Small welding shops and job fabricators have short runs that don't pay for a dedicated machine. They need a floor-standing six-axis robot arm that a dealer can set up for welding one month and light handling the next. The dealer bolts a torch to the tool face, or uses the small air gripper that we supply with the arm. A gripped part must not drop when air or current fails. Dust and spatter must stay out of the joints, and the lines to the tool must survive constant turning.

We are a specialist machine builder and sell through dealers, 300 arms a year. We can't cut gears, and two fitters build each arm by hand. The control cabinet exists and is a separate product.

| Need | Target or limit |
|---|---|
| Load on the tool face | 6 kg, centre up to 139 mm ahead of it and 50 mm off its axis |
| Reach, turning axis to wrist centre | 1,422 mm |
| Part in the gripper | 1 kg, air at 5 bar |
| Joint speeds, floor to tool | 220, 200, 220, 410, 410, 610 °/s |
| Turn on the floor; roll of the forearm | at least ±150° each |
| Repeatability | ±0.1 mm |
| Mass with gripper | at most 150 kg |
| Base, cables unplugged | within 300 mm of the turning axis |
| Floor fixing | 260 mm square; M12 studs in existing cells, M16 in new ones |
| Tool face | ISO 9409-1-40-4-M6 |
| Supply | 200 V three-phase, 1.5 kW mean |
| Works cost without cabinet | €12,000 |
| Tooling for the whole arm | €80,000 |

## Design

**What full stretch asks of the joints**

1. The worst static case is the arm level and straight. With estimated masses of 15.7 kg for the lower arm, 14 for the elbow, 9 for the forearm and 2.5 for the wrist, plus the 6 kg load, the shoulder carries 9.81 × (15.7×0.31 + 14×0.66 + 9×1.06 + 2.5×1.32 + 6×1.51) ≈ 350 N m. The elbow carries about 115 N m. The wrist's bend carries 6×9.81×0.234 ≈ 14 N m, and about 1 N m for its own weight.

**Where the shoulder stands**

2. I put the shoulder 150 mm ahead of the waist axis and 450 mm up. The lower arm is 614 mm long, and the forearm runs 155 mm above the elbow and 640 mm out. Stretched, that gives 150 + 614 + √(640² + 155²) = 1,422 mm. With the shoulder over the waist, the lower arm would need another 150 mm. The shoulder's load would rise to about 410 N m, before the weight of the longer casting. The reducer is rated at 412 N m.

**A lower arm on one side only**

3. A forked lower arm needs a second bearing in line at each joint. A single-sided one hangs on the reducers' own main bearings and leaves its far side open for cables. The price is twist: with the forearm level, the waist's 412 N m twists the upright lower arm. An open channel with 8 mm walls, 216 mm round, would see 3×412,000/(216×8²) = 89 MPa, too much for cast aluminium under reversing load. A closed box sees 412,000/(2×107×50×8) = 5 MPa in its plain part. The openings over the hubs raise this to an estimated 36 MPa, still to be tested, so I give them no corners. At the waist's 1,029 N m peak that becomes 90 MPa, as bad as the channel. Before release the openings need thicker rims, or the waist a lower torque limit.

**Waist, shoulder and elbow drives**

4. Planetary gearboxes lose on play: 3 arc minutes at 1.42 m is 1.2 mm. I buy two-stage cycloidal reducers with main bearings and input gears, since we can't cut gears. Waist and shoulder share one reducer and one motor, which helps the cost and the dealers' stock.

| Joint | Static need | Reducer rated / peak | Motor × ratio, before losses | Motor speed |
|---|---|---|---|---|
| Shoulder | 350 N m | 412 / 1,029 | 6.2×105 = 651 | 3,500 rpm |
| Elbow | 115 N m | 245 / 612 | 2.9×108 = 313 | 3,960 rpm |

The waist, at 220 °/s, runs its motor at 3,850 rpm. All three motors may run at 4,000.

5. Nine M10 screws on a 90 mm circle hold the lower arm to the shoulder's carrier. At about 42 kN each and a friction of 0.15 they hold 9×42×0.15×0.045 = 2.6 kN m, against the 1,029 N m peak. Steel rings keep the heads from sinking into the aluminium.

**A slim wrist without motors in it**

6. A wrist motor is 100 mm long and the fork is 81 mm wide, so it can't sit across the wrist. Nested tubes from the elbow would need gears and bearings that we would have to develop. I lay two 100 W motors across the forearm, 238.5 and 153 mm behind the bend axis, each with a bought toothed belt along one side. One belt drives an 80:1 strain wave reducer on the bend axis. The other drives a cross shaft, a mitre pair and a 50:1 reducer behind the tool face. Bending therefore turns the tool slightly, and the controller must correct it.

7. Roll, bend and twist are rated at 19, 18 and 11 N m. They need about 15, 15 and 3 N m. At full speed the roll and bend motors run at 5,467 rpm, and the twist motor at 5,083 plus 68 while the wrist bends. Their limit is 6,000.

**Thirteen lines past the joints**

8. The waist motor stands on its axis, so no cable can pass there. Eleven cables, an earth wire and the air hose run round inside the base's drum in a rolling loop of 57 mm radius, 8 diameters of the thickest cable. A loop outside would catch spatter and widen the base.

9. At shoulder and elbow the harness passes on the joint axis and only twists. At the roll, two leads make two loose turns round the hollow shaft and wind or unwind.

**A gripper with its own rating**

10. A 20 mm cylinder with an 8 mm rod pulls π/4×(20² − 8²)×0.5 = 132 N at 5 bar. On a 14 mm part, its pin sits 13.8 mm from each pivot and each jaw presses with 132×13.8²/(2×8×29) = 54 N. At a friction of 0.4 the two jaws hold 43 N. A 1 kg part swung by the waist alone at 220 °/s, 1.69 m out, asks for 27 N with its weight. Shoulder and elbow together at full speed ask for 3.49²×0.614 + 7.33²×0.927 = 57 N before the weight, more than the jaws hold. I rate the gripper at 1 kg and leave the 6 kg to the tool face.

11. Without current the valve shuts the jaws, and a non-return fitting traps the air. That air leaks away in time, so a spring in the gripper block also pulls the rod. To hold twice the part's weight it needs 2×9.81×132/43 = 60 N. Squeezed by 14.7 mm at 4.9 N/mm, it gives 72 N on that part, and it makes the gripper 35 mm longer. With air on, the jaws then hold 43×204/132 = 66 N.

12. Alone, the spring holds 43×72/132 = 23 N, less than the waist swing's 27 N. So the controller keeps a held part's acceleration within 12 m/s², which asks for 12 + 9.81 = 22 N at most, whichever joints move. A pressure switch, supplied with the gripper, goes into the air line at the cabinet, which stops the arm below 4 bar.

**Making 300 sets a year**

- Base in cast iron and turret in ductile iron, sand cast. Their weight doesn't load the shoulder. The turret's stop tooth takes blows, so it must not be brittle.
- Lower arm, elbow casing, forearm, cable box and hollow covers in A356 aluminium, sand cast. In iron they would weigh about 2.6 times as much. Die casting tools for the long links would use up the tooling money. Sand asks for draft, cores and machined seats.
- Lids, flat covers, retainers and flat plates: laser cut, with no tools to pay for.
- Wrist housing, nose and gripper block: milled from block, since they are small and full of close seats.
- Shafts and tool flange: turned in C45. Seal tracks are hardened and ground.
- Bought: motors, reducers, belts, pulleys, mitre gears, bearings, seals, connectors, valve, cylinder, jaw spring and pressure switch. The switch sits at the cabinet, so the model leaves it out.

**Building and servicing it**

- Lay the tested harness in the base, lead its plugs up through the turret, and bolt the turret on from below.
- Lower the waist motor in, then fit the cable box, shoulder reducer, lower arm and shoulder motor.
- Build the elbow on the bench with the roll shaft and its wound leads, then mount it.
- Build the twist reducer in its ring with the teeth in view, slide it into the wrist, and put the wrist in the fork.
- Fit the bend and twist motors on slotted plates, tighten the belts, and plug each motor in from the opposite side.
- Join the forearm. Four collar screws go in straight; the four beside the ribs need a ball-end driver.
- Connect the plugs, grease, and set the zeros with a 6 mm gauge pin, the twist's with a gauge from wrist to tool face and the roll's by its mark. Then close the covers and fit the gripper, which hide the zero holes of bend and twist.
- Push the gripper's rod in before its block goes on: the spring then presses with 4.9×8 = 39 N instead of 88 N.
- The connector plate comes out with its cables attached.

**Check against the brief**

- Load, 6 kg: static drive torques met; the reducers' tilting loads and the moving cycle are to be tested.
- Reach: met, 1,422 mm.
- Gripper, 1 kg: met by the sums with air on. At the controller's limit, 66 N against 22 N is more than the twofold that a friction grip needs. In motion the spring alone misses that, 23 N against 22 N. It needs 2×22×132/43 = 135 N on the part, not 72 N, and a larger cylinder to open against it. The jaws' 7° splay, which pushes short parts out, comes on top. If the current fails or the stop circuit cuts the drives, the brakes alone stop the arm, and they may brake harder than the limit. That stop, the limit itself and holding without air or current are to be tested.
- Speeds: within every motor's speed limit; reaching them under full load is to be tested.
- Turn and roll: met, ±170° and ±180°.
- Repeatability: to be tested. The lower arm gives an estimated 0.13 mm under 440 N, and the shoulder's reducer about three times that.
- Mass: met, 130 kg plus 2.5 kg for gripper, valve and transport bracket.
- Base: met, 269 mm from the axis to the far edge of the power socket's rim.
- Floor fixing: met, 260 mm square. The holes are 18 mm for M16, with bushes for M12.
- Tool face: met, four M6 on a 40 mm circle.
- Supply: voltage met; mean power to be tested on a real cycle.
- Sealing and cable life: to be tested. The gripper's hoses run outside in a free loop; how far the twist may turn with them must be worked out. A torch's lines aren't modelled yet.
- Cost and tooling: not costed; neither limit is shown until quotes are in. Sand castings, shared drives, laser-cut plates and bought gears and belts serve them.
- Only the waist has a hard stop, the other joints rely on the controller. Should it fail, shoulder or elbow could crush somebody. No stop prevents that within their range, so the dealer must fence the arm in, with a gate that cuts the drives. Against overrun both joints need buffered stops, to be sized for a blow at full speed. The waist's stop needs a longer buffer: the stretched arm brings about 350 J, which on 5 mm means 70 kN or more.
- Still open: roll, bend and twist have no stop, and the roll needs one, since an overrun tears its leads. The gripper can't use the arm's full rating, nor its full speeds while it holds a part: at full stretch the waist gets √(12/1.69) = 2.66 rad/s, 153 °/s instead of 220. Whether that will do is yours to answer.

The new stops and the other changes named here aren't in the model below yet, and I hold its release for them.

design.py (build123d, millimetres) builds the pieces and their assembly, and ends with product, the parts list, where each made piece names the folder of its shop programs. Its other words: bodies: what moves as one, the first standing still; joins: how the copies of a body hold; joints: a tree, each at 0 in the pose drawn; stops: copies that meet at the end of a range; loops: pins that close a linkage; couples: gears, screws, belts and cables; cables: drawn only; order: each copy with the way it comes from, and how far; show: about six seconds of the product at work; stands: false if it is held, hung or bolted down; mounted: what a wall, door or bench holds; along: threaded on before the wire is fixed; yearly: how many are made in a year; spec: the ratings, loads, sizes and flows of such a product; drives: what moves each axis; tools: tool points with their payload; unit: two parts of one bought reducer or screw. Part 1 of 6:

FILE: design.py
"""Six-axis floor robot: 6 kg payload, 1422 mm reach, with an air gripper."""
import functools
import math
from typing import NamedTuple

from build123d import *


SHOULDER_AHEAD, SHOULDER_HEIGHT = 150, 450
LOWER_ARM, ELBOW_RISE, FOREARM_LENGTH, FLANGE_OUT = 614, 155, 640, 95
SHOULDER_LEAN, ELBOW_LIFT, WRIST_DROP = 43.5, -43, 65
SHOULDER = (-SHOULDER_AHEAD, SHOULDER_HEIGHT)
ELBOW = (0, -ELBOW_RISE)  # seen from the forearm's axis

# Screws: ISO coarse pitch, clearance hole, head and key of ISO 4762
PITCH = {2.5: 0.45, 3: 0.5, 4: 0.7, 5: 0.8, 6: 1, 8: 1.25, 10: 1.5, 12: 1.75}
CLEAR = {3: 3.4, 4: 4.5, 5: 5.5, 6: 6.6, 8: 9, 10: 11}
HEAD = {3: 5.5, 4: 7, 5: 8.5, 6: 10, 8: 13, 10: 16}
KEY = {3: 2.5, 4: 3, 5: 4, 6: 5, 8: 6, 10: 8}
SLIP = 0.04  # play of a pilot, taken off the spigot
FINE = 0.01  # the same on the pilots of the strain wave sets; also the grip on small bearings, and on a dowel in grey iron
TIGHT = 0.02  # a pressed pin's or ring's hole is so much under
SHEET = 2  # lids and covers
DRAFT = 1.5
PLUG, PLUG_LENGTH, PLUG_THREAD = 10, 8, 11  # taper screw plug DIN 906 M10 x 1
LINK_DOWEL, ZERO_PIN = (6, 16), 6  # a dowel clocks each link; at an axis's zero, a gauge pin enters a reamed hole in both of its links
LINK_DIAMOND, CYLINDER_DIAMOND = (5.98, 1, 4, 8), (3.98, 0.8, 2.8, 6)  # head, land, waist, collar: beside a pilot or a second dowel, a pin's head is relieved, so that their distance may scatter
PIN_COLLAR, PIN_RECESS = 1, 1.2  # a diamond pin's collar is shut in a counterbore under the mating piece, so the pin can't walk
HEAD_FACE = 1  # depth of the spot face under a screw's head on a cast skin
# Screws are class 12.9, and go in with medium thread locker; the earth screws have lock washers. Liquid gasket seals the carriers' pilots, the input gears' screws, the wrist's joints and all covers.


class Cycloid(NamedTuple):
    flange: float
    spigot: float
    carrier: float
    case_circle: float
    case_screw: float
    out_circle: float
    out_screw: float
    dowel_circle: float


# Two-stage cycloidal reducers, from the face that seats on the housing
BIG, SMALL = Cycloid(159, 136, 118, 148, 6, 90, 10, 100), Cycloid(133, 113, 94, 123, 5, 70, 8, 82)
CASE_SCREWS, PLANETS, OUT_SPREAD = 16, 3, 26  # three carrier screws stand between two planets
SPIGOT_DEEP, CASE_FLANGE, CASE_END, OUT_FACE, OUT_PILOT, OUT_THREAD = 14, 20, 38, 51, 4, 20
HUB_WALL, BOLT_RING = 18, (17, 4)  # of the link that is bolted to the carrier; width and thickness of the steel ring under the bolts' heads on aluminium
DRIVE_WALL = 44  # from the motor's seat to the reducer's
GREASE_ROOM, GREASE_FROM, SEAL_AT = 96, 16, 6
INPUT_HUB, INPUT_STEM, INPUT_FROM, INPUT_END, PINION_TEETH, PINION_MODULE, PINION_WIDTH = 35, 18, 5, 44, 12, 1.5, 10
INPUT_SEAL = (35, 52, 7)
O_RING, O_GROOVE = 2, (1.6, 2.7)
WAIST_RATIO, ELBOW_RATIO, ROLL_RATIO, BEND_RATIO, TWIST_RATIO = 105, 108, 80, 80, 50

# Large servo motors: flange 130, pilot 110, four M8 on 145
SERVO_FLANGE, SERVO_CORNER, SERVO_PLATE, SERVO_PILOT, SERVO_CIRCLE = 130, 165, 12, (110, 4), 145
SERVO_BODY, SERVO_LONG, SERVO_SHORT, SERVO_TIES = 120, 110, 52, 116
SERVO_SHAFT, SERVO_KEY, SERVO_ROTOR = (22, 40), (6, 28, 2.5), 70
BRAKE_NECK, BRAKE_DRUM, BRAKE_STEP, FIN_TIP, FIN, FIN_PITCH = (104, 14), (114, 26), (94, 10), 66, 5, 10
ENCODER_CAP, ENCODER_BLOCK, ENCODER_SOCKET, POWER_SOCKET = (78, 38), (47, 58), (14, 58, -20), (24, 70, 0)
PLUG_REACH, COUPLING = 95, 6
SPOT_FACE = 3  # motor flanges and bolt heads sit in machined recesses

# Keyed, latching plugs with two rows of crimp contacts, inside casing and forearm: poles, pitch
LATCHED = {"Elbow power": (6, 5.08), "Wrist power": (10, 2.5), "Valve": (2, 2.5), "Wrist signal": (12, 2.5), "Elbow signal": (8, 2.5)}
LEAD_POWER, LEAD_SIGNAL = (6, 2.5), (8, 2.5)  # on the wrist motors
SHROUD, SHROUD_WALL, SHROUD_PLAY, PLUG_BODY, PLUG_SPOUT = 7, 1.2, 0.1, 14, (6.5, 14, 12)
LATCH_WIDTH, LATCH_THICK, LATCH_GAP, LATCH_ROOT, LATCH_CATCH, LATCH_BARB = 4, 1, 0.9, (5, 8), -3, 0.7
PANEL_FLANGE, PANEL_SCREWS, PANEL_TAIL = (37, 4), 30, 18

# Wrist servo motors: flange 40, pilot 30, two M4 on 46
MINI_FLANGE, MINI_PLATE, MINI_PILOT, MINI_CIRCLE, MINI_ROTOR = 40, 5, (30, 2.5), 46, 20
MINI_STATOR, MINI_BRAKE, MINI_ENCODER, MINI_SHAFT = 50, 28, 22, 25
SHAFT, SHAFT_FLAT, SHAFT_COLLAR, MINI_SOCKETS = 8, 3.5, 10, 19
PARALLEL_KEY_B = 2  # width
PARALLEL_KEY_H = 2  # height
PARALLEL_KEY_L = 10  # length over the round ends
PARALLEL_KEY_CHAMFER = 0.2  # chamfer of the long edges
HUB_KEY, KEYWAY, KEY_FROM = (PARALLEL_KEY_B, PARALLEL_KEY_L), (1.2, 1), 0.3  # DIN 6885 A 2 x 2 x 10; its depth in shaft and hub; from the hub's nose
HUB_NOSE, HUB_PROUD, END_WASHER = 11.5, 0.4, 12  # a hub stands proud of its shaft, so that the end screw draws it against the bearing

# Strain wave cup set 17, from the circular spline's seat
WAVE_OD, WAVE_WIDTH, WAVE_CIRCLE, WAVE_SCREWS, WAVE_PITCH_D = 60, 6.5, 54, 12, 43.18
WAVE_HUB, WAVE_TOP, WAVE_BOTTOM, WAVE_SET = 18.8, 6.2, -4.9, -2.4
CUP_DEEP, CUP_BOSS, CUP_FLOOR, CUP_BORE, CUP_PILOT, CUP_CIRCLE, CUP_SCREWS, CUP_SCREW, CUP_ROOM = 21.4, 27.2, 3.6, 10, 3, 19, 6, 5, 46
CAP_FLANGE, CAP_HUB, CAP_END, CAP_LIP, CAP_RECESS = 10.5, 26, 20, 1, (45, 7)
SMALL_BEARING, TAIL_BEARING, RING_BEARING, ROLL_BEARING, TWIST_BEARING = (8, 19, 6), (4, 8, 3), (50, 65, 7), (55, 120, 15), (30, 55, 10)
BEARING_LIP, CIRCLIP = 16, (20, 1.1, 1, 2.2)  # clears the inner ring of a 698; groove, its width, thickness and width of a DIN 472 ring
CAP_SEAL, SHAFT_SEAL, TRUNNION_SEAL = (SHAFT_COLLAR, SMALL_BEARING[1], 5), (SHAFT, BEARING_LIP, 5), (SHAFT_COLLAR, BEARING_LIP, 4)
# Each made track of a lip seal is induction hardened and plunge ground.

# Base
FOOT, FOOT_THICK, FOOT_ROUND, ANCHORS, ANCHOR_HOLE, DOWELS, DOWEL_HOLE = 294, 18, 8, 260, 18, (200, 124), 12
DRUM, DRUM_TOP, BASE_WALL, BASE_FLOOR = 278, 133, 8, 16
BOX_FRONT, BOX_BACK, BOX_WIDTH, BOX_NECK, BOX_TOP = 155, 240, 230, 186, 128
PEDESTAL, PEDESTAL_TOP, PEDESTAL_POCKET = 140, 51, 116
PORT, PORT_Z, PLATE, PLATE_THICK = (186, 88), 64, (222, 120), 3
SOCKETS, SOCKET_OUT, SOCKET_BACK = ((58, 70), (2, 80)), 15, 14  # power, signal
SHELLS = (57.2, 63.5, 49.2, 4), (38.1, 44.5, 34.9, 3)  # MIL-DTL-5015 shells 36 and 24: barrel, flange, screws apart, thread
CONTACTS = ((1.6, 44, 23), (1.6, 32, 17), (2.4, 18, 7)), ((1.6, 27, 18), (1.6, 17, 9), (1.6, 7, 4))  # pin, circle, count
AIR_INLET, GREASE_OUTLET, UNION, UNION_HEAD, UNION_BACK = (10, 38), (-18, 38), 14, 5, 20
BOARD, BOARD_AT, BOARD_SCREWS, BOARD_THICK, STANDOFF = (50, 36), (-60, 84), (42, 28), 1.6, 8
BATTERY, BATTERY_AT, EARTH_AT = (17, 50), (-64, 40), (40, 29)
DRAIN_AT, TRUNK_AT = 33, (112, 48)  # under a planet of the waist reducer; radius and angle of the trunk's clip
GUIDE, GUIDE_TOP, GUIDE_GAP = (172, 188), 96, 60  # a wall between the reducer and the trunk's rolling loop
SHELF, SHELF_ENDS, SHELF_THICK, SHELF_RAMP = (202, 254), (-90, 56), 8, (3, 120)  # carries the loop's upper leg, where its bend never comes, clear of the turret's grease boss; depth and cutter's angle of the ramps
SHELF_SCREWS, SHELF_LUG = (240, (-78, -37, 4, 45)), (14, 9)
STOP_TAIL, STOP_SEAT, STOP_THICK = (232, 42), 130, 15
STOP_HEAD, STOP_SCREWS, STOP_RADIUS, STOP_TOOTH = (146, 186, 76), ((172, 27), (219, 10)), 164, (24, 30, 149)  # the tooth meets the buffer at 170.5 degrees
STOP_PIN, STOP_BUFFER, STOP_PAD = (20, 50), (30, 15), 108  # the pin goes through the plate into a thick pad of the base
BOX_PAD, BOX_PADS, WAIST_ZERO = (208, -86, 42, 28), ((184, -53, 22),), (182, -101)
BOX_LUGS, BOX_LUG = ((226, -47), (226, 92)), 20
STUD, STUD_HIGH, ANCHOR_COLLAR = 12, 58, (24, 4)
HARNESS, TRUNK, HARNESS_GUARD, TRUNK_GUARD = 22, 28, (1, 12), (1.6, 6)  # greased guard springs round the arm's and the base's cables; their wire and pitch
HARNESS_CLIP, TRUNK_CLIP, LEAD_CLIP, CLIP_BAND = (HARNESS, 19), (TRUNK, 22), (12.5, 14), 2.3  # lined cable clamps: bore, from its axis to the M5 screw

# Turret
WAIST_SEAT = PEDESTAL_TOP + OUT_FACE
WAIST_MOTOR_Z = WAIST_SEAT + DRIVE_WALL
RING, RING_LOW, RING_TOP, RING_HOLES, RING_STEP = 304, 163, 181, 286, 15
SKIRT, SKIRT_LOW, WELL, WELL_BORE = 274, 134.5, 190, 172
TURRET_ROWS = ((176, -127, -127, 124), (225, -134, -126, 108), (272, -160, -124, 62), (330, -194, -119, 28), (390, -226, -94, 18), (430, -245, -73, 15), (480, -262, -52, 14), (556, -280, -27, 14))  # z, front, near side, corner
TURRET_BACK, TURRET_FAR, TURRET_REAR, TURRET_LEDGE, TURRET_TOP = 127, 127, 58, 298, 344
BOSS, BOSS_FAR, BOSS_THROAT, SHOULDER_MOTOR_Y = 190, 40, -76, -30
SHOULDER_SEAT = SHOULDER_MOTOR_Y + DRIVE_WALL
SCOOP, SCOOP_FLOOR, WELL_RECESS = 171, 312, (148, 50)
CHAMBER, CHAMBER_TOP, HATCH = 226, 291, (-69, -90, 102)
CHEEK_WALL, CHEEK_ROOM, NOSE_ROOM = 15, (-45, 222), (-155, 184, 226)  # cheeks and nose lug are cored from the chamber: the room's back or front, floor and roof
FAR_CHEEK = (-142, -95, 325)  # that room's front at its floor and at its roof, and the roof, behind the arm's recess
PAD, PAD_OUT, WINDOW, PAD_HOLES = (-90, 56, 205, 297), 140, (-52, 18, 215, 287), ((-70, 36), (226, 275))
NOSE_LUG, NOSE_WIDTH, TURRET_BLEND = ((-176, RING_LOW, 4), (-108, RING_LOW), (-108, 256), (-163, 238, 4), (-176, 197, 4)), 90, 6
CROWN, CROWN_Y, SHOULDER_ZERO = (-180, -128, 562), 2, (10, 104)
BOSS_SCREWS, BOSS_BUMP, DRIVER_WAY = (28, 72), (-64, 424, 26, -24), 15
CABLE_SLOT, FLOOR_SLOT = (35, -20, 12), (86, 130, -48, 15.5)  # in the turret: width, angles; in the cable box; the largest motor plug, 29 x 34, passes beside the other leads
PLUG_RELIEF = (-22, 115, 256, 303)  # the waist motor's plug comes off into it, and leaves to the rear
BRACKET_SEAT, BRACKET_SCREWS, BRACKET_THICK = 346, (-4, 114), 5
BRACKET_X, BRACKET_Y, BRACKET_LEG, BRACKET_EAR, BRACKET_EYE = (-18, 66), (-156, 130), 28, (-10, 96, 22), 24

# Cable box behind the turret
CABLE_BOX, CABLE_LOBE, CABLE_TOP, CABLE_WALL = (68, 142, -138, 164), (214, 92, 58), 254, 5
CABLE_FEET, CABLE_DOWELS = ((88, -98), (88, 98), (124, -56), (124, 56)), ((106, -78), (106, 78))
LID_SCREWS, LID_HOLES = ((75, 157), (135, 157), (75, 92), (137, 104), (182, 78), (206, 0), (182, -78)), ((95, 78), (130, 78))
HOOD, HOOD_TOP, HOOD_WALL, HOOD_SCREWS = (81, 129, -138, -26), 292, 4, ((75, -126), (135, -126), (75, -92), (135, -98))
DUCT_SCREWS, DUCT_NOTCH, HARNESS_OUT = ((75, 135), (192, 228)), (84, 124, 190), (105, 218)
CABLE_LEDGE, TRUNK_POST, TRUNK_CLIP_Z = (198, -116, 193), (82, 128, 30, 204), 196
HARNESS_BUSH, GROMMET = (HARNESS, 38, 41, 5.5), (HARNESS, 38, 44, SHEET)  # bore, groove, rim, wall; with the slit rubber out, the plugs pass
LEAD_GROMMET, LEAD_GROMMETS = (14, 18, 7), (74, 236)  # width, straight length, wall; the motor leads' ways through the front wall

# Lower arm: x across, z along it from the shoulder
ARM_WIDTH, ARM_RIM, ARM_NEAR, ARM_WEB = 116, 8, 76, (96, 104)
ARM_BACK, ARM_FAR, ARM_PARTING = (146, 154), 156, ARM_WEB[1]  # behind the web the arm is a closed box
ROOT_HUB, TIP_HUB, TIP_BOSS, ROOT_BLEND = 174, 124, 108, 70
ARM_TAPER, ARM_NECK, ARM_LUG = (470, 505), 102, (-47, 538, 28)
ARM_RIBS, ARM_RIB, ARM_BOSSES, ARM_BOSS_X = (226, 338), 7, (230, 330), 46
ARM_EYES, ARM_EYE = (281, 407), 26
ARM_SLOTS, ARM_SLOT = ((-38, 281, 50), (38, 281, 46), (-38, 447, 70), (38, 432, 42)), 14
ARM_HUMPS, ARM_HUMP = (208, 356), (42, 30, 12)
ROOT_PAD, ROOT_PAD_Y, TIP_PAD = (-13, 29, 142), 46, (0, 490, 36)
ELBOW_ZERO, WEB_HOLE = (-28, -82), (12, 245)  # the first from the elbow's axis
ROOT_OPENING, TIP_OPENING = (128, 22), 98  # over the hubs: width and straight length, diameter
ARM_COVERS, CORE_HOLE, CLIP_PAD, ARM_EARTH = (114, 540), (6, 44), 110, (-26, 68)
COVER_SCREWS = (((0, -77), (-64, 42), (64, 42), (-44, 103), (44, 103)), ((-40, 550), (40, 550), (0, 666)))

# Elbow casing: x along the forearm's axis, from above the elbow
BARREL, BARREL_FRONT = ((140, -207), (140, -186), (126, -78), (92, -38)), -207
CASING_BACK, CASING_SIDE, CASING_Z, CASING_ROUND, CASING_WALL, CASING_SHOULDER = 44, 72, (-74, 50), 18, 6, (-86, -47)
LUG, LUG_ROUND, ELBOW_MOTOR_Y = 136, 14, -45
ELBOW_SEAT = ELBOW_MOTOR_Y + DRIVE_WALL
GUSSET, GUSSET_Y = ((-158, -38), (-88, -38), (-88, -129), (-105, -129), (-158, -72)), (-65, 28)
GUSSET_SCREWS, GUSSET_WALL = ((-151, -48), (-95, -48), (-98, -120)), 7
SIDE_CAP, SIDE_PAD, VALVE_PAD, TOP_BOSS, AIR_OUTLET = (-15, -7, 34), (-192, -143, 15), (-174, -120, -28, 2, 75), (-60, 24, 69), (-134, 24)
ROLL_BEARING_X, ROLL_OUTER_CIRCLE, ROLL_INNER_CIRCLE, ROLL_SCREWS = -181, 105, 65, 8
WRAP_ROOM, PARTITION, ROLL_SEAT, ROLL_BOSS, ROLL_SEAL = (116, -166), (-112, -105), -78.6, (72, -66), (28, 40, 7)
ROLL_FLANGE, ROLL_TUBE, ROLL_PILOT, ROLL_PLATE = (126, 10), (38, 25, -140), (44, 4), 15.5
ROLL_WINDOW, ROLL_FLAT, ROLL_LEADS, WRIST_LEAD = (18, -169, -157), 15.5, (-169, -162), 6
BAFFLE, LEAD_RIB = (44, -144, -140), (-120, -10, -50)
COIL_WINDOW, COIL_RIM, COIL_FACE, COIL_SILL = (-162, -118, -32, 32), 9, 70, 46  # in the barrel's far side: the wrist leads are dressed, checked and changed through it
ROLL_INLET, ROLL_OUTLET, WEB_SCREW = (-83, 7, 65), (-95, 66), (-73, -91)
AIR_WAY, LEAD_WAY, LEAD_GLAND, HARNESS_IN, LEAD_NOTCH = (24, 37), (9, 44), (-126, 9), (-36, -40), (-56, -86)
PLUG_PLATE, PLUG_PLATE_X, PLUG_PLATE_Z, PLUG_ROW = (128, 40), 30, -45, (-44, -21, 0, 21, 42)  # in the rear opening, so that the plugs stand out of it
PLUG_PLATE_SCREWS, PLUG_LUG, PLUG_LUG_FACE = 59, (53, 10, 14), (57.5, 20)
REAR_COVER, REAR_SCREW, REAR_NOTCH, REAR_WALL = ((0, 0), (17, 2.5), (32, 9), (40, 22), (43, 42)), (64, -10), 10, 4.5  # height, set-in

# Forearm: x from the wrist's centre
FORE_DEPTH, FORE_SIDE, FORE_STRAIGHT, FORE_WALL = 96, 58, 273, 6
FORK_GAP, FORK_ROOT, NECK, NECK_RIB = 81, 100, 90, (100, 14, 34)
COLLAR, COLLAR_THICK, COLLAR_CIRCLE, COLLAR_SCREWS, COLLAR_ROUND = 140, 15, 114, 8, 5
COLLAR_BACK = FOREARM_LENGTH + BARREL_FRONT - 1
DOG, DOG_SCREWS = (14, 48), 32
SIDE_COVER, SIDE_CHAMFER, SIDE_WALL, SIDE_SEAT, SIDE_EAR = 31, (16, 22), 4, 6, 12
SIDE_SCREWS = ((-46, 0), *((x, z) for x in (78, 193) for z in (-42, 42)), (315, 0))
BELT_PITCH, BELT_WIDTH, PULLEY_TEETH, BEND_BELT, TWIST_BELT = 4.5, 6, 18, 558, 387
BEND_MOTOR_X, TWIST_MOTOR_X = ((belt - PULLEY_TEETH * BELT_PITCH) / 2 for belt in (BEND_BELT, TWIST_BELT))
PULLEY_WIDTH, PULLEY_FLANGE, PULLEY_MIDDLE = 11.7, 29, 6.7
MOTOR_PLATE, MOTOR_PLATE_THICK, MOTOR_SLOTS, MOTOR_WINDOW, PLUG_WINDOWS = (78, 56), 5, (60, 40, 4), (48, 50), (296, 198)
BEND_SEAT, SLEEVE_FLANGE, SLEEVE_CIRCLE, SLEEVE_SCREWS = 47, (78, 50, 56), 71, 6
PULLEY_Y = BEND_SEAT + CAP_END
BEND_ZERO, SHIM = (33, 35), 0.5  # the shim is picked from steps of 0.05 so that the retainer nips the two bend bearings by 0.02 to 0.07

# Wrist: z from its centre toward the tool, +y toward the bend reducer
WRIST_SQUARE, WRIST_CORNER, WRIST_FRONT, WRIST_STEP, NOSE_FRONT, NOSE_SCREWS = 78, 12, 62, 42, 88, 54
MITRE_TEETH, MITRE_MODULE, MITRE_FACE, MITRE_MOUNT, MITRE_HUB, GEAR_ROOM = 20, 1.25, 5.5, 23, 20, 30
TWIST_SEAT = MITRE_MOUNT + CAP_END
TWIST_CUP_Z = TWIST_SEAT + CUP_DEEP
TWIST_BEARING_Z, RING_NUT, NIP = TWIST_CUP_Z + 5, (40, 4.5, 1), 0.2  # the nose stands off the housing by the last, and so squeezes the split outer ring
BEND_BEARING_Y, TRUNNION, TRUNNION_NOSE, TRUNNION_CIRCLE = 31, 55, 26, 40
CROSS_FLOAT = 0.4  # the gear's 698 locates the cross shaft; the pulley's slides in an H7 seat, so far from its floor
RING_FLANGE = 5  # of the nose ring, between housing and nose
NOSE_RING, TWIST_SEAL, TWIST_SEAL_Z = (63, 9, 47), (50, 58, 4), 84  # the ring's outside, its skirt round spline and cap, its bore; the nose's lip behind the seal carries the screws' whole clamp
WRIST_PLUGS, TWIST_ZERO = ((27, 6), (0, 12), (0, 48)), (0, 25)  # grease ports of bend reducer, mitre gears and twist reducer
FLANGE, FLANGE_FROM, FLANGE_RECESS, FLANGE_CIRCLE, FLANGE_DOWEL, FLANGE_DOWEL_ANGLE = 50, 81, (25, 5), 40, 6, 135  # ISO 9409-1-40-4-M6

# Gripper, on the wrist's z
TOOL_DOWEL = 12  # long; half of it is pressed into the adapter, and comes away with the tool from the flange's 6 H7 hole
TOOL_DIAMOND = (*LINK_DIAMOND[:3], 0)  # its head is relieved toward the pilot; between two blind holes it needs no collar
ADAPTER_FOOT, ADAPTER_TOP, ADAPTER_SCALLOP, TAB_THICK, TAB_LENGTH, TAB_ANGLE = 100, 110, 14, 3, 13, 38
CYLINDER, CYLINDER_END, CYLINDER_HOLES, PISTON, ROD, STROKE, AIR_PORTS = 36, 158, 25.5, 20, 8, 10, (119, 146)
CYLINDER_RECESS, CYLINDER_BOSS, CYLINDER_DOWEL = (9, 2), (12, 2), (4, 16)
BLOCK_FOOT, JAW_FOOT, BLOCK_TOP, JAW_WIDTH, JAW_GAP, CHEEK_THICK, CHEEK_END, CHEEK_SCREWS = 163, 198, 211, 34, 12.4, 3, 247, (11, 205)
PIVOT, PIVOT_PIN, CROSS_PIN, CROSS_PIN_LENGTH, CROSS_PIN_Z, ROD_END, TONGUE = (8, 240), 4, 3, 16, 232, 172, 3.8
JAW_SPRING, SPRING_SEAT, SPRING_BODY = (ROD + 0.5, CYLINDER_BOSS[0] - 0.5, 22), 2, 17  # inside, outside and length with the jaws open, when it is nearly solid and is drawn as a sleeve, a little short; the tongue's collar under it, and as long a land that its end coil grips; the block's width round it
FINGER_LENGTH, FINGER_WIDTH, FINGER_THICK, FINGER_HUB, FINGER_TAIL = 42, 6, 12, 11, 3.9
FINGER_FACE, FINGER_OPEN = 3.5, 16.5  # the jaws are parallel on a 7 mm plate or an 11 mm pin, and splay 7 degrees each on a 14 mm block
JAW_VEE, JAW_PAD, PAD_POCKET = (10, 120), (19, 39, 1), (8, 3.6, 2)  # width and angle of the groove along each jaw; ends of its rubber pad and how far it stands proud; width, depth and corner of its closed pocket
GRIP_Z = PIVOT[1] + sum(JAW_PAD[:2]) / 2
# The 6 kg is the arm's rating, for a load that is bolted to its flange and has its centre so far ahead of it.
ARM_PAYLOAD, GRIPPER_PAYLOAD, LOAD_AHEAD = 6, 1, 139

# Solenoid valve on the casing
VALVE, VALVE_CAP, VALVE_PILOT, VALVE_COIL = (-185, -140, -26, 0, 21), 6, 18, (26, 24)
VALVE_PORTS, VALVE_SCREWS = (-177, -163, -149), ((-170, -8), (-145, -14))
HOSE = 6


# ---------------------------------------------------------------- features

def point(way, level, pair):
    """The point at that level on the axis of way; pair gives the other two coordinates."""
    xyz = list(pair)
    xyz.insert("XYZ".index(way[-1]), level)
    return Vector(*xyz)


def direction(way):
    return point(way, -1 if way[0] == "-" else 1, (0, 0))


def at(way, level, pair=(0, 0), spin=0):
    """A place whose z points that way."""
    return Plane(point(way, level, pair), x_dir=(0, 1, 0) if way[-1] == "X" else (1, 0, 0), z_dir=direction(way)).location * Rot(0, 0, spin)


def polar(radius, angle, centre=(0, 0)):
    return centre[0] + radius * math.cos(math.radians(angle)), centre[1] + radius * math.sin(math.radians(angle))


def circle_of(diameter, count, start=0, centre=(0, 0)):
    return [polar(diameter / 2, start + 360 * k / count, centre) for k in range(count)]


def case_spots(size, centre=(0, 0)):
    return circle_of(size.case_circle, CASE_SCREWS, 180 / CASE_SCREWS, centre)


def carrier_spots(size, centre=(0, 0)):
    return [polar(size.out_circle / 2, 360 * (k + 0.5) / PLANETS + OUT_SPREAD * n, centre) for k in range(PLANETS) for n in (-1, 0, 1)]


def dowel_spot(size, centre=(0, 0), side=-1):
    """The carrier's dowel as its link has it, behind a planet."""
    return polar(size.dowel_circle / 2, side * 360 / PLANETS, centre)


def corners(width, height, centre=(0, 0)):
    return [(centre[0] + i * width / 2, centre[1] + j * height / 2) for i, j in ((-1, -1), (1, -1), (1, 1), (-1, 1))]


def outline(*points, radius=0):
    """A polygon; a third number on a point rounds that corner."""
    with BuildSketch() as sketch:
        turn = sum(a[0] * b[1] - a[1] * b[0] for a, b in zip(points, points[1:] + points[:1]))
        Polygon(*[p[:2] for p in points[::1 if turn > 0 else -1]], align=None)
        for p in points:
            if r := p[2] if len(p) > 2 else radius:
                fillet(sketch.vertices().sort_by_distance((*p[:2], 0))[0], r)
    return sketch.face()


def oblong(u0, u1, v0, v1, radius=0):
    return outline((u0, v0), (u1, v0), (u1, v1), (u0, v1), radius=radius)


def octagon(across, corner):
    a, b = across / 2, across / 2 - corner
    return outline((a, -b), (a, b), (b, a), (-b, a), (-a, b), (-a, -b), (-b, -a), (b, -a))


def stadium(a, b, width):
    with BuildSketch() as sketch:
        with Locations(Location(((a[0] + b[0]) / 2, (a[1] + b[1]) / 2), math.degrees(math.atan2(b[1] - a[1], b[0] - a[0])))):
            SlotCenterToCenter(math.dist(a, b), width)
    return sketch.face()


def laid(axis, level, face):
    return {"X": Plane.YZ.offset(level), "Y": Plane.XZ.offset(-level), "Z": Plane.XY.offset(level)}[axis].location * face


def slab(axis, start, end, face, mode=Mode.ADD, draft=0, rounds=0):
    """Extrudes a face along an axis from start to end; it narrows by draft, and rounds is the radius of its far rim."""
    face = laid(axis, start, face)
    way = direction(axis) * math.copysign(1, end - start)
    face = face if face.normal_at().dot(way) > 0 else -face
    solid = Solid.extrude_taper(face, way * abs(end - start), draft) if draft else Solid.extrude(face, way * abs(end - start))
    add(solid.fillet(rounds, solid.faces().sort_by(Axis((0, 0, 0), way))[-1].edges()) if rounds else solid, mode=mode)


def rod(axis, start, end, diameter, *centres, mode=Mode.ADD, draft=0):
    """Cylinders along an axis from start to end, or cones that narrow by draft."""
    length, foot = abs(end - start), (Align.CENTER, Align.CENTER, Align.MIN)
    with Locations(*[at("+-"[end < start] + axis, start, c) for c in centres or [(0, 0)]]):
        if draft:
            Cone(diameter / 2, diameter / 2 - length * math.tan(math.radians(draft)), length, align=foot, mode=mode)
        else:
            Cylinder(diameter / 2, length, align=foot, mode=mode)


def chamfered(profile):
    """A closed profile of (diameter, z) as (radius, z); a third number on a point chamfers that corner."""
    flat, out = [Vector(p[0] / 2, p[1]) for p in profile], []
    for k, p in enumerate(profile):
        out += [flat[k] + (flat[j % len(flat)] - flat[k]).normalized() * p[2] for j in (k - 1, k + 1)] if len(p) > 2 else [flat[k]]
    return [(v.X, v.Y) for v in out]


def turn(profile, place=Location(), mode=Mode.ADD):
    """Revolves a closed profile of (diameter, z) about the z of place."""
    add(place * Solid.revolve(laid("Y", 0, outline(*chamfered(profile))), 360, Axis.Z), mode=mode)


class Holes(NamedTuple):
    """A pattern of holes in a face that looks that way."""
    name: str
    way: str
    level: float
    spots: list
    d: float
    depth: float
    kind: str = "drill"
    through: bool = False
    sunk: tuple = ()  # diameter and depth of a counterbore
    pitch: float = 0

    def places(self, lift=0):
        return [at(self.way, self.level, p) * Pos(0, 0, lift - (self.sunk[1] if self.sunk else 0)) for p in self.spots]


class Seat(NamedTuple):
    """A bore in a face that looks that way; a fit is H7."""
    name: str
    way: str
    level: float
    centre: tuple
    d: float
    depth: float
    fit: bool = True
    lead: float = 0.5


def tapped(name, way, level, spots, m, depth, through=False, pitch=0):
    return Holes(name, way, level, spots, m, depth, "tap", through, (), pitch or PITCH[m])


def clear(name, way, level, spots, m, depth, sunk=0):
    return Holes(name, way, level, spots, CLEAR[m], depth, "drill", True, (HEAD[m] + 1, sunk) if sunk else ())


def reamed(name, way, level, spots, d, depth, through=False):
    return Holes(name, way, level, spots, d, depth, "ream", through)


def collared(holes, diamond=LINK_DIAMOND):
    """The same holes with the counterbore for a diamond pin's collar."""
    return holes._replace(sunk=(diamond[3] + 0.5, PIN_RECESS))


def dowelled(way, level, spots, depth=LINK_DOWEL[1] / 2, through=False, grip=TIGHT):
    """Holes that links' dowels are pressed into."""
    return reamed("dowel", way, level, spots, LINK_DOWEL[0] - grip, depth, through)


def plugged(name, way, level, spot, depth=PLUG_THREAD, through=False):
    return tapped(name, way, level, [spot], PLUG, depth, through, 1)


def grease_way(port, depth, d=5):
    return Holes("grease way", port.way, port.level, port.spots, d, depth, through=True)


def run_out(holes):
    """How much deeper than its thread or reamed length a blind hole is drilled."""
    return {"tap": 3 * holes.pitch, "ream": 1.5}.get(holes.kind, 0)


def drill(*patterns):
    for h in patterns:
        with Locations(*[at(h.way, h.level, p) for p in h.spots]):
            top = (Align.CENTER, Align.CENTER, Align.MAX)
            core, deep = h.d - (h.pitch or 0.2 * (h.kind == "ream")), h.depth + run_out(h)
            tip = [(h.d, -h.depth), (0, -h.depth)] if h.through else [(h.d, -h.depth)] * (core < h.d) + [(core, -h.depth)] * (core < h.d) + [(core, -deep), (0, -deep - 0.18 * core)]
            mouth = [(h.sunk[0], 0), (h.sunk[0], -h.sunk[1]), (h.d, -h.sunk[1])] if h.sunk else [(h.d, 0)]
            turn([(0, 0), *mouth, *tip], mode=Mode.SUBTRACT)


def bore(*seats):
    for s in seats:
        mouth = [(s.d + 2 * s.lead, 0), (s.d, -s.lead)] if s.lead else [(s.d, 0)]
        turn([(0, 0), *mouth, (s.d, -s.depth), (0, -s.depth)], at(s.way, s.level, s.centre), Mode.SUBTRACT)


def named(patterns, name):
    return next(h for h in patterns if h.name == name)


def drive_seats(way, motor_face, centre, size):
    """Motor side first: the bores and threads of a housing between a large motor and its reducer."""
    back, sign = "+-"[way[0] == "+"] + way[1], 1 if way[0] == "+" else -1
    seat = motor_face - sign * DRIVE_WALL
    return ([Seat("motor pilot", way, motor_face, centre, SERVO_PILOT[0], SERVO_PILOT[1] + 1),
             Seat("seal seat", way, motor_face - sign * (SERVO_PILOT[1] + 1), centre, INPUT_SEAL[1], SEAL_AT + INPUT_SEAL[2] - SERVO_PILOT[1] - 1),
             Seat("shaft way", way, motor_face - sign * (SEAL_AT + INPUT_SEAL[2]), centre, INPUT_HUB + 7, GREASE_FROM - SEAL_AT - INPUT_SEAL[2], False, 0),
             Seat("reducer pilot", back, seat, centre, size.spigot, SPIGOT_DEEP + 0.5, True, 1)],
            [tapped("motor screws", way, motor_face, circle_of(SERVO_CIRCLE, 4, 45, centre), 8, 16),
             tapped("reducer screws", back, seat, case_spots(size, centre), size.case_screw, 12)])


def drive_room(way, motor_face, centre, size, stock):
    """The cored hollow of that housing."""
    steps = [(SERVO_PILOT[0] - 2 * stock, -stock), (SERVO_PILOT[0] - 2 * stock, SERVO_PILOT[1] + 1 - stock), (INPUT_HUB + 7 - 2 * stock, SERVO_PILOT[1] + 1 - stock), (INPUT_HUB + 7 - 2 * stock, GREASE_FROM),
             (GREASE_ROOM, GREASE_FROM, 3), (GREASE_ROOM, DRIVE_WALL - SPIGOT_DEEP - 0.5 + stock), (size.spigot - 2 * stock - 2, DRIVE_WALL - SPIGOT_DEEP - 0.5 + stock), (size.spigot - 2 * stock - 2, DRIVE_WALL + stock)]
    turn([(0, stock), *[(p[0], -p[1], *p[2:]) for p in steps], (0, -DRIVE_WALL - stock)], at(way, motor_face, centre), Mode.SUBTRACT)


# ---------------------------------------------------------------- base

PLATE_SPOTS = [(y, PORT_Z + z) for y in (-102, -34, 34, 102) for z in (-52, 52)]
CARRIER_BOLTS = clear("carrier bolts", "-Z", PEDESTAL_TOP - HUB_WALL, carrier_spots(BIG), BIG.out_screw, HUB_WALL)
WAIST_DRAIN = plugged("grease drain", "+X", PEDESTAL / 2, (0, PEDESTAL_TOP - HUB_WALL / 2))  # a hose leads on to the connector plate
STOP_SPOTS = [(x, side * y) for x, y in STOP_SCREWS for side in (-1, 1)]
TRUNK_CLIP_SCREW = tapped("trunk clip", "+Z", BASE_FLOOR, [polar(TRUNK_AT[0] - TRUNK_CLIP[1], TRUNK_AT[1])], 5, 9.5)
SHELF_SEAT, SHELF_SPOTS = DRUM_TOP - SHELF_THICK, [polar(SHELF_SCREWS[0] / 2, a) for a in SHELF_SCREWS[1]]
SHELF_FACES = [Seat("shelf's lug", "+Z", DRUM_TOP, polar(SHELF_SCREWS[0] / 2 - 1, a), 25, SHELF_THICK, False, 0) for a in SHELF_SCREWS[1]]
ANCHOR_HOLES = Holes("anchor holes", "+Z", FOOT_THICK, corners(ANCHORS, ANCHORS), ANCHOR_HOLE, FOOT_THICK, through=True)
BASE_SEATS = [Seat("carrier pilot", "+Z", PEDESTAL_TOP + OUT_PILOT, (0, 0), BIG.carrier, OUT_PILOT), Seat("bolt face", "-Z", CARRIER_BOLTS.level - SPOT_FACE, (0, 0), BIG.out_circle + 20, SPOT_FACE, False, 0)]
BASE_HOLES = [CARRIER_BOLTS, WAIST_DRAIN, grease_way(WAIST_DRAIN, PEDESTAL / 2 - DRAIN_AT), TRUNK_CLIP_SCREW,
              Holes("grease sump", "+Z", PEDESTAL_TOP, [(DRAIN_AT, 0)], 8, HUB_WALL / 2 + 3),
              Holes("dowel holes", "-Z", 0, [(x, -DOWELS[1]) for x in (-DOWELS[0] / 2, DOWELS[0] / 2)], DOWEL_HOLE, FOOT_THICK, "ream", True),
              tapped("stop screws", "+Z", STOP_SEAT, STOP_SPOTS, 8, STOP_SEAT - STOP_PAD, True), reamed("stop pin", "+Z", STOP_SEAT, [(STOP_RADIUS, 0)], STOP_PIN[0], STOP_SEAT - STOP_PAD, True),
              tapped("plate screws", "+X", BOX_BACK, PLATE_SPOTS, 5, 11), collared(dowelled("+Z", PEDESTAL_TOP, [dowel_spot(BIG)], grip=FINE)), reamed("zero pin", "+Z", BOX_TOP + 3, [WAIST_ZERO], ZERO_PIN, 6),
              tapped("shelf screws", "+Z", SHELF_SEAT, SHELF_SPOTS, 4, SHELF_LUG[1], True), tapped("fitting threads", "+Z", DRUM_TOP, BOX_LUGS, 6, 8)]


def waist_stop_flat(grow=0):
    (x0, x1, head), (end, tail) = STOP_HEAD, STOP_TAIL
    side = [(x0 - grow, head / 2 + grow), (x1 + grow, head / 2 + grow), (x1 + 12 + grow, tail / 2 + grow), (end + grow, tail / 2 + grow)]
    return outline(*side, *[(x, -y) for x, y in side[::-1]], radius=4)


def base_room(stock=0):
    """The hollow of drum and connector box, round the pedestal."""
    with BuildSketch() as guide:
        Circle(GUIDE[1] / 2)
        Circle(GUIDE[0] / 2, mode=Mode.SUBTRACT)
        add(outline((0, 0), polar(DRUM, -GUIDE_GAP), polar(DRUM, GUIDE_GAP)), mode=Mode.SUBTRACT)
        fillet(guide.vertices(), 3)
    with BuildPart() as room:
        turn([(PEDESTAL, BASE_FLOOR, 4), (DRUM - 2 * BASE_WALL - 4, BASE_FLOOR, 4), (DRUM - 2 * BASE_WALL - 4, DRUM_TOP + 10), (0, DRUM_TOP + 10), (0, PEDESTAL_TOP + OUT_PILOT), (PEDESTAL, PEDESTAL_TOP + OUT_PILOT, 2)])
        slab("X", 90, BOX_FRONT + 12, oblong(-BOX_NECK / 2 + 12, BOX_NECK / 2 - 12, BASE_FLOOR + 1, BOX_TOP - BASE_WALL - 4, 10))
        slab("X", BOX_FRONT + 10, BOX_BACK - 16, oblong(-BOX_WIDTH / 2 + 10, BOX_WIDTH / 2 - 10, BASE_WALL, BOX_TOP - BASE_WALL, 8))
        slab("X", BOX_BACK - 17, BOX_BACK + 10, oblong(-PORT[0] / 2, PORT[0] / 2, PORT_Z - PORT[1] / 2, PORT_Z + PORT[1] / 2, 8))
        slab("Z", BASE_FLOOR - 1, GUIDE_TOP, guide.face(), Mode.SUBTRACT)
        slab("Z", BOX_TOP, STOP_PAD, waist_stop_flat(2), Mode.SUBTRACT)
        for spot, a in zip(SHELF_SPOTS, SHELF_SCREWS[1]):
            slab("Z", SHELF_SEAT - SHELF_LUG[1], SHELF_SEAT + stock, stadium(spot, polar(DRUM / 2 - BASE_WALL - 1, a), SHELF_LUG[0]), Mode.SUBTRACT)
    return room.part


def base_skin(stock=0):
    plan = outline((70, -BOX_NECK / 2), (BOX_FRONT, -BOX_NECK / 2, 8), (BOX_FRONT, -BOX_WIDTH / 2, 12), (BOX_BACK + 20, -BOX_WIDTH / 2), (BOX_BACK + 20, BOX_WIDTH / 2), (BOX_FRONT, BOX_WIDTH / 2, 12), (BOX_FRONT, BOX_NECK / 2, 8), (70, BOX_NECK / 2))
    with BuildPart() as base:
        slab("Z", -5, FOOT_THICK, oblong(-FOOT / 2, FOOT / 2, -FOOT / 2, FOOT / 2, FOOT_ROUND), draft=2, rounds=2)
        turn([(0, 0), (DRUM + 9, 0), (DRUM + 8, FOOT_THICK - 1), (DRUM, FOOT_THICK + 4), (SKIRT, DRUM_TOP + 5), (0, DRUM_TOP + 5)])
        slab("Z", -5, BOX_TOP, plan, draft=1, rounds=5)
        for spot, size, corner in ((BOX_PAD[:2], BOX_PAD[2], 9), (WAIST_ZERO, 16, 3)):
            slab("Z", BOX_TOP - 3, BOX_TOP + 3, outline(*corners(size, size, spot), radius=corner), draft=10)
        for x, y, d in BOX_PADS:
            rod("Z", BOX_TOP - 3, BOX_TOP + 3, d, (x, y), draft=10)
        for spot in BOX_LUGS:
            slab("Z", BOX_TOP - 3, DRUM_TOP + 5, outline(*corners(BOX_LUG, BOX_LUG, spot), radius=4), draft=4)
        slab("Z", BOX_TOP - 2, STOP_SEAT + stock, waist_stop_flat(2), draft=5)
        rod("Z", BOX_TOP + 3, BOX_TOP, BOX_PAD[3], BOX_PAD[:2], mode=Mode.SUBTRACT, draft=10)
        slab("Z", -stock, DRUM_TOP + stock, oblong(-FOOT, BOX_BACK + stock, -FOOT, FOOT), Mode.INTERSECT)
        fillet([base.edges().sort_by_distance((math.sqrt(DRUM ** 2 - BOX_NECK ** 2) / 2, side * BOX_NECK / 2, PORT_Z))[0] for side in (-1, 1)], 4)
    return base.part


def make_base():
    skin, room = base_skin(), base_room()
    with BuildPart() as base:
        add(skin)
        add(room, mode=Mode.SUBTRACT)
        rod("Z", 0, BASE_SEATS[1].level, PEDESTAL_POCKET + 2, mode=Mode.SUBTRACT, draft=2)
        bore(*BASE_SEATS, *SHELF_FACES)
        drill(ANCHOR_HOLES, *BASE_HOLES)
    return base.part


SHELF_BOLTS = clear("screws", "+Z", SHELF_THICK, SHELF_SPOTS, 4, SHELF_THICK, 4.5)


def shelf_flat():
    with BuildSketch() as flat:
        Circle(SHELF[1] / 2)
        Circle(SHELF[0] / 2, mode=Mode.SUBTRACT)
        add(outline((0, 0), *[polar(DRUM, a) for a in (SHELF_ENDS[0], sum(SHELF_ENDS) / 2, SHELF_ENDS[1])]), mode=Mode.INTERSECT)
    return flat.face()


def make_trunk_shelf():
    deep, run = SHELF_RAMP[0], SHELF_RAMP[0] * math.tan(math.radians(SHELF_RAMP[1] / 2))
    ramp = laid("X", 0, outline((-run, SHELF_THICK), (0, SHELF_THICK - deep), (run, SHELF_THICK)))
    with BuildPart() as shelf:
        extrude(shelf_flat(), SHELF_THICK)
        for a in SHELF_ENDS:
            extrude(ramp.rotate(Axis.Z, a), DRUM, (*polar(1, a), 0), mode=Mode.SUBTRACT)
        drill(SHELF_BOLTS)
    return shelf.part


SOCKET_SPOTS = [corners(shell_[2], shell_[2], centre) for shell_, centre in zip(SHELLS, SOCKETS)]
BOARD_SPOTS = corners(*BOARD_SCREWS, BOARD_AT)
CLIP_SPOT = (BATTERY_AT[0], BATTERY_AT[1] + 15)
PLATE_HOLES = [tapped("power socket", "+Z", PLATE_THICK, SOCKET_SPOTS[0], SHELLS[0][3], PLATE_THICK, True),
               tapped("signal socket, standoffs and battery clip", "+Z", PLATE_THICK, [*SOCKET_SPOTS[1], *BOARD_SPOTS, CLIP_SPOT], 3, PLATE_THICK, True)]


def connector_plate_flat():
    with BuildSketch() as flat:
        with Locations((0, PORT_Z)):
            RectangleRounded(*PLATE, 5)
        for d, spots in ((CLEAR[5], PLATE_SPOTS), *((shell_[0] + 0.6, [centre]) for shell_, centre in zip(SHELLS, SOCKETS)), (UNION + 0.5, [AIR_INLET, GREASE_OUTLET]), (CLEAR[4], [EARTH_AT])):
            with Locations(*spots):
                Circle(d / 2, mode=Mode.SUBTRACT)
    return flat.face()


def make_connector_plate():
    with BuildPart() as plate:
        extrude(connector_plate_flat(), PLATE_THICK)
        drill(*PLATE_HOLES)
    return plate.part


def pierced(face, *holes):
    """A flat face with round holes, each (diameter, spots)."""
    with BuildSketch() as flat:
        add(face)
        for d, spots in holes:
            with Locations(*spots):
                Circle(d / 2, mode=Mode.SUBTRACT)
    return flat.face()


STOP_HOLES = [clear("stop screws", "+Z", STOP_THICK, STOP_SPOTS, 8, STOP_THICK, 8), Holes("stop pin", "+Z", STOP_THICK, [(STOP_RADIUS, 0)], STOP_PIN[0] - 1.5 * TIGHT, STOP_THICK, "ream", True)]


def make_waist_stop():
    with BuildPart() as stop:
        extrude(waist_stop_flat(), STOP_THICK)
        drill(*STOP_HOLES)
    return stop.part


ANCHOR_BUSH = [(STUD + 1, -12), (ANCHOR_HOLE - 0.4, -12, 0.5), (ANCHOR_HOLE - 0.4, 0), (ANCHOR_COLLAR[0], 0), (*ANCHOR_COLLAR, 0.5), (STUD + 1, ANCHOR_COLLAR[1])]


def make_anchor_bush():
    """Centres an M12 stud in a hole for M16, and carries its nut."""
    return turned_piece(ANCHOR_BUSH)


def make_battery_board():
    with BuildPart() as board:
        extrude(pierced(oblong(-BOARD[0] / 2, BOARD[0] / 2, -BOARD[1] / 2, BOARD[1] / 2), (3.2, corners(*BOARD_SCREWS))), BOARD_THICK)
    return board.part


# ---------------------------------------------------------------- turret

WAIST_SEATS, WAIST_HOLES = drive_seats("+Z", WAIST_MOTOR_Z, (0, 0), BIG)
SHOULDER_SEATS, SHOULDER_HOLES = drive_seats("-Y", SHOULDER_MOTOR_Y, SHOULDER, BIG)
SHOULDER_RECESS = Seat("reducer recess", "+Y", BOSS_FAR, SHOULDER, BIG.flange + 3, BOSS_FAR - SHOULDER_SEAT, False, 0)
MOTOR_SEAT = Seat("motor recess", "-Y", SHOULDER_MOTOR_Y - SPOT_FACE, SHOULDER, SERVO_CORNER + 2, SPOT_FACE, False, 0)
GREASE_Y = SHOULDER_MOTOR_Y + GREASE_FROM + 6
PAD_SPOTS = [(x, z) for x in PAD_HOLES[0] for z in PAD_HOLES[1]]
BRACKET_SPOTS = [(BRACKET_SCREWS[0], y) for y in (-BRACKET_SCREWS[1], BRACKET_SCREWS[1])]
DOG_ANGLES = [side * (RING_STEP / 2 + RING_STEP * k) for k in range(2, 10) for side in (1, -1)]
SHOULDER_GREASE = tapped("shoulder grease", "+Z", SHOULDER_HEIGHT + BOSS / 2 + 2, [(SHOULDER[0], GREASE_Y)], 6, 8)
WAIST_GREASE = tapped("waist grease", "+Z", RING_TOP + 2, [(0, 4 - WELL_BORE / 2)], 6, 8)  # on a post beside the motor, under the hatch
CROSS_WAY = plugged("waist grease's cross way", "-Y", -WELL / 2 - 2, (0, WAIST_MOTOR_Z - GREASE_FROM - 7))
WAIST_GREASE_HOLES = [WAIST_GREASE, CROSS_WAY, Holes("grease way", "+Z", WAIST_GREASE.level, WAIST_GREASE.spots, 5, WAIST_GREASE.level - CROSS_WAY.spots[0][1]), grease_way(CROSS_WAY, (WELL - GREASE_ROOM) / 2 + 4, 6)]
FORK_PADS = [tapped("fork pads", way, y, PAD_SPOTS, 10, 16) for way, y in (("-Y", -PAD_OUT), ("+Y", PAD_OUT))]

TURRET_HOLES = [*WAIST_HOLES, *SHOULDER_HOLES, *FORK_PADS, *WAIST_GREASE_HOLES, SHOULDER_GREASE, grease_way(SHOULDER_GREASE, (BOSS - GREASE_ROOM) / 2 + 4),
                tapped("limit dog ring", "-Z", RING_LOW, [polar(RING_HOLES / 2, a) for a in DOG_ANGLES], 8, RING_TOP - RING_LOW, True),
                tapped("cable box screws", "+Z", RING_TOP, CABLE_FEET, 6, 13), dowelled("+Z", RING_TOP, CABLE_DOWELS[:1]), collared(dowelled("+Z", RING_TOP, CABLE_DOWELS[1:])),
                tapped("fitting threads", "-Y", SHOULDER_MOTOR_Y, [(SHOULDER[0] + side * BOSS_SCREWS[0], SHOULDER[1] + BOSS_SCREWS[1]) for side in (-1, 1)], 5, 8),
                reamed("zero pin", "+Y", BOSS_FAR - 1, [(SHOULDER[0] + SHOULDER_ZERO[0], SHOULDER[1] + SHOULDER_ZERO[1])], ZERO_PIN, BOSS_FAR - 1 - CROWN_Y, True),
                tapped("bracket screws", "+Z", BRACKET_SEAT, BRACKET_SPOTS, 10, 19)]


@functools.cache
def turret_skin(stock):
    """Round on the ring, the body grows forward into the shoulder boss and leans back from the motor."""
    x, z, r = *SHOULDER, BOSS / 2
    with BuildSketch() as side:
        add(outline((x - r, RING_LOW), (TURRET_REAR, RING_LOW), (TURRET_REAR, TURRET_LEDGE, 6), (26, TURRET_LEDGE, 12), (10, TURRET_TOP, 12), (BOSS_THROAT, TURRET_TOP, 6), (BOSS_THROAT, z), (x - r, z)))
        with Locations(SHOULDER):
            Circle(r)
    with BuildPart() as nose:
        slab("Y", -NOSE_WIDTH / 2, NOSE_WIDTH / 2, outline(*NOSE_LUG))
        fillet([e for e in nose.edges() if abs(e.center().Y) > 1 and e.center().X < NOSE_LUG[1][0] - 1], 3)
    with BuildPart() as skin:
        loft([laid("Z", level, oblong(front, TURRET_BACK, near, TURRET_FAR, corner)) for level, front, near, corner in TURRET_ROWS])
        add(nose.part)
        fillet([e for e in skin.edges(Select.NEW) if e.center().Z > RING_TOP], TURRET_BLEND)
        for y in (-1, 1):
            slab("Y", y * 60, y * (PAD_OUT + stock), oblong(*PAD, 6))
            fillet(skin.edges(Select.NEW), TURRET_BLEND)
        slab("Y", -TURRET_FAR - 20, TURRET_FAR + 20, side.face(), Mode.INTERSECT)
        slab("Y", BOSS_FAR, TURRET_FAR + 20, outline((-320, 200), (-168, 200), (-100, TURRET_TOP + 1), (-20, TURRET_TOP + 1), (-20, 600), (-320, 600)), Mode.SUBTRACT)
        slab("Y", BOSS_FAR, TURRET_FAR + 20, oblong(-101, -20, TURRET_TOP, TURRET_TOP + 2), Mode.SUBTRACT)
        add(nose.part)  # it stands out of the arm's recess
    return skin.part


def cheek_room():
    """The hollow behind the body's skin, under the motor's scoop and behind the arm's recess."""
    (back, floor), (foot, top, roof), w = CHEEK_ROOM, FAR_CHEEK, CHEEK_WALL
    with BuildPart() as bounds:
        slab("Y", -PAD_OUT, BOSS_FAR - w, oblong(-RING, back, floor, CHAMBER_TOP))
        slab("Y", BOSS_FAR - w, PAD_OUT, outline((foot, floor), (back, floor), (back, CHAMBER_TOP), (HATCH[0] - w, CHAMBER_TOP, 4), (HATCH[0] - w, roof, 4), (top, roof, 4)))
    with BuildPart() as room:
        loft([laid("Z", level, oblong(front + w, TURRET_BACK, near + w, TURRET_FAR - w, corner - w)) for level, front, near, corner in TURRET_ROWS[:4]])
        add(bounds.part, mode=Mode.INTERSECT)
    return room.part


def turret_casting(stock=0):
    skin, cheeks, (x, z) = turret_skin(stock), cheek_room(), SHOULDER
    with BuildSketch() as scoop:
        add(outline((x - 73, z - 44), (x - 20, SCOOP_FLOOR, 45), (x + 34, SCOOP_FLOOR, 45), (x + 82, TURRET_TOP + 2), (x + 110, TURRET_TOP + 2), (x + 110, z - 44)))
        with Locations(SHOULDER):
            Circle(SCOOP / 2)
    with BuildSketch() as slot:
        with BuildLine():
            arc = CenterArc((0, 0), TRUNK_AT[0], CABLE_SLOT[1], CABLE_SLOT[2] - CABLE_SLOT[1])
        SlotArc(arc, CABLE_SLOT[0])
    with BuildPart() as turret:
        add(skin)
        turn([(0, WAIST_SEAT - stock), (WELL, WAIST_SEAT - stock), (WELL, RING_LOW, 4), (SKIRT - 2 * BASE_WALL, RING_LOW, 4), (SKIRT - 2 * BASE_WALL, SKIRT_LOW - stock), (SKIRT, SKIRT_LOW - stock),
              (SKIRT, RING_LOW), (RING, RING_LOW, 2), (RING, RING_TOP, 2), (0, RING_TOP)])
        slab("Y", CROWN_Y, BOSS_FAR - 1, oblong(*CROWN[:2], z + 60, CROWN[2], 3))
        rod("Z", TURRET_TOP - 40, BRACKET_SEAT + stock, 22, *BRACKET_SPOTS)
        rod("Z", z + 70, SHOULDER_GREASE.level + stock, 14, *SHOULDER_GREASE.spots)
        rod("Y", 5 - WELL / 2, CROSS_WAY.level, 20, *CROSS_WAY.spots)
        slab("Z", RING_LOW + 4, STOP_TOOTH[2], oblong(-STOP_RADIUS - 11, STOP_TOOTH[1] - STOP_RADIUS - 11, -STOP_TOOTH[0] / 2, STOP_TOOTH[0] / 2, 3))
        slab("Y", BOSS_FAR - 1, BOSS_BUMP[3], Face(Wire.make_circle(BOSS_BUMP[2] / 2)).moved(Location(BOSS_BUMP[:2])), rounds=4)
        rod("Z", TURRET_TOP, CROWN[2], DRIVER_WAY, polar(SERVO_CIRCLE / 2, 225), mode=Mode.SUBTRACT)  # a flute lets a straight driver down to the waist motor's screw
        slab("Y", MOTOR_SEAT.level, -PAD_OUT, scoop.face(), Mode.SUBTRACT)
        turn([(0, WAIST_MOTOR_Z + SPOT_FACE), (WELL_BORE, WAIST_MOTOR_Z + SPOT_FACE), (WELL_BORE, RING_TOP + 0.5), (CHAMBER, RING_TOP + 0.5, 4), (CHAMBER, CHAMBER_TOP, 12), (0, CHAMBER_TOP)], mode=Mode.SUBTRACT)
        slab("Z", RING_TOP + 20, TURRET_TOP + 10, oblong(HATCH[0], TURRET_BACK, *HATCH[1:], 16), Mode.SUBTRACT)
        slab("Y", -PAD_OUT - 10, PAD_OUT + 10, oblong(*WINDOW, 10), Mode.SUBTRACT)
        slab("Y", -18, BOSS_FAR - 12, outline((-90, 210), (-120, 232), (-192, 356), (-90, 356), radius=8), Mode.SUBTRACT)
        add(cheeks, mode=Mode.SUBTRACT)
        slab("X", -WELL / 2, NOSE_ROOM[0], oblong(CHEEK_WALL - NOSE_WIDTH / 2, NOSE_WIDTH / 2 - CHEEK_WALL, *NOSE_ROOM[1:], 10), Mode.SUBTRACT, 3, 6)
        slab("Z", RING_LOW - 8, RING_TOP + 8, slot.face(), Mode.SUBTRACT)
        slab("Y", HATCH[2] - 1, PLUG_RELIEF[1], oblong(PLUG_RELIEF[0], TURRET_BACK, *PLUG_RELIEF[2:], 8), Mode.SUBTRACT, rounds=3)
        rod("Y", SHOULDER_SEAT + stock, BOSS_FAR + 1, SHOULDER_RECESS.d - 2 * stock, SHOULDER, mode=Mode.SUBTRACT)
        rod("Z", WAIST_MOTOR_Z, WAIST_GREASE.level, 15, *WAIST_GREASE.spots)
        drive_room("+Z", WAIST_MOTOR_Z, (0, 0), BIG, stock)
        drive_room("-Y", SHOULDER_MOTOR_Y, SHOULDER, BIG, stock)
    return turret.part


def make_turret():
    casting = turret_casting()
    with BuildPart() as turret:
        add(casting)
        slab("Z", WAIST_MOTOR_Z, WAIST_MOTOR_Z + SPOT_FACE, oblong(*(-WELL_RECESS[0] / 2, WELL_RECESS[0] / 2) * 2, WELL_RECESS[1]), Mode.SUBTRACT)
        bore(MOTOR_SEAT, *WAIST_SEATS, *SHOULDER_SEATS)
        drill(*TURRET_HOLES)
    return turret.part


BRACKET_BEND = 5  # inside radius
BRACKET_HOLES = clear("bracket screws", "+Z", BRACKET_THICK, BRACKET_SPOTS, 10, BRACKET_THICK)


def bracket_leg():
    """The upright leg with its lashing eye, in y and z from the underside; the robot is lifted by its fork pads."""
    (y0, y1), (middle, high, round_), low = BRACKET_Y, BRACKET_EAR, BRACKET_BEND + BRACKET_THICK
    edge = outline((y0, low), (y1, low), (y1, BRACKET_LEG, 6), (middle + 70, BRACKET_LEG, 15), (middle + 22, high + round_, round_), (middle - 22, high + round_, round_), (middle - 70, BRACKET_LEG, 15), (y0, BRACKET_LEG, 6))
    return pierced(edge, (BRACKET_EYE, [(middle, high - 4)]))


def make_transport_bracket():
    (x0, x1), t, r = BRACKET_X, BRACKET_THICK, BRACKET_BEND
    with BuildPart() as bracket:
        slab("Y", *BRACKET_Y, outline((x0, 0), (x1, 0, r + t), (x1, r + t + 1), (x1 - t, r + t + 1), (x1 - t, t, r), (x0, t)))
        slab("X", x1 - t, x1, bracket_leg())
        drill(BRACKET_HOLES)
    return bracket.part


DUCT_SPOTS = [(x, z) for x in DUCT_SCREWS[0] for z in DUCT_SCREWS[1]]
CABLE_FLOOR = RING_TOP + CABLE_WALL + 1
TRUNK_LIFT = TRUNK / 2 + CLIP_BAND
BOX_FEET = clear("feet", "+Z", CABLE_FLOOR, CABLE_FEET, 6, CABLE_FLOOR - RING_TOP, HEAD_FACE)
POST_SCREW = tapped("trunk clip", "-Y", TRUNK_LIFT, [(TRUNK_AT[0] - TRUNK_CLIP[1], TRUNK_CLIP_Z)], 5, 9.5)  # driven through the duct's notch
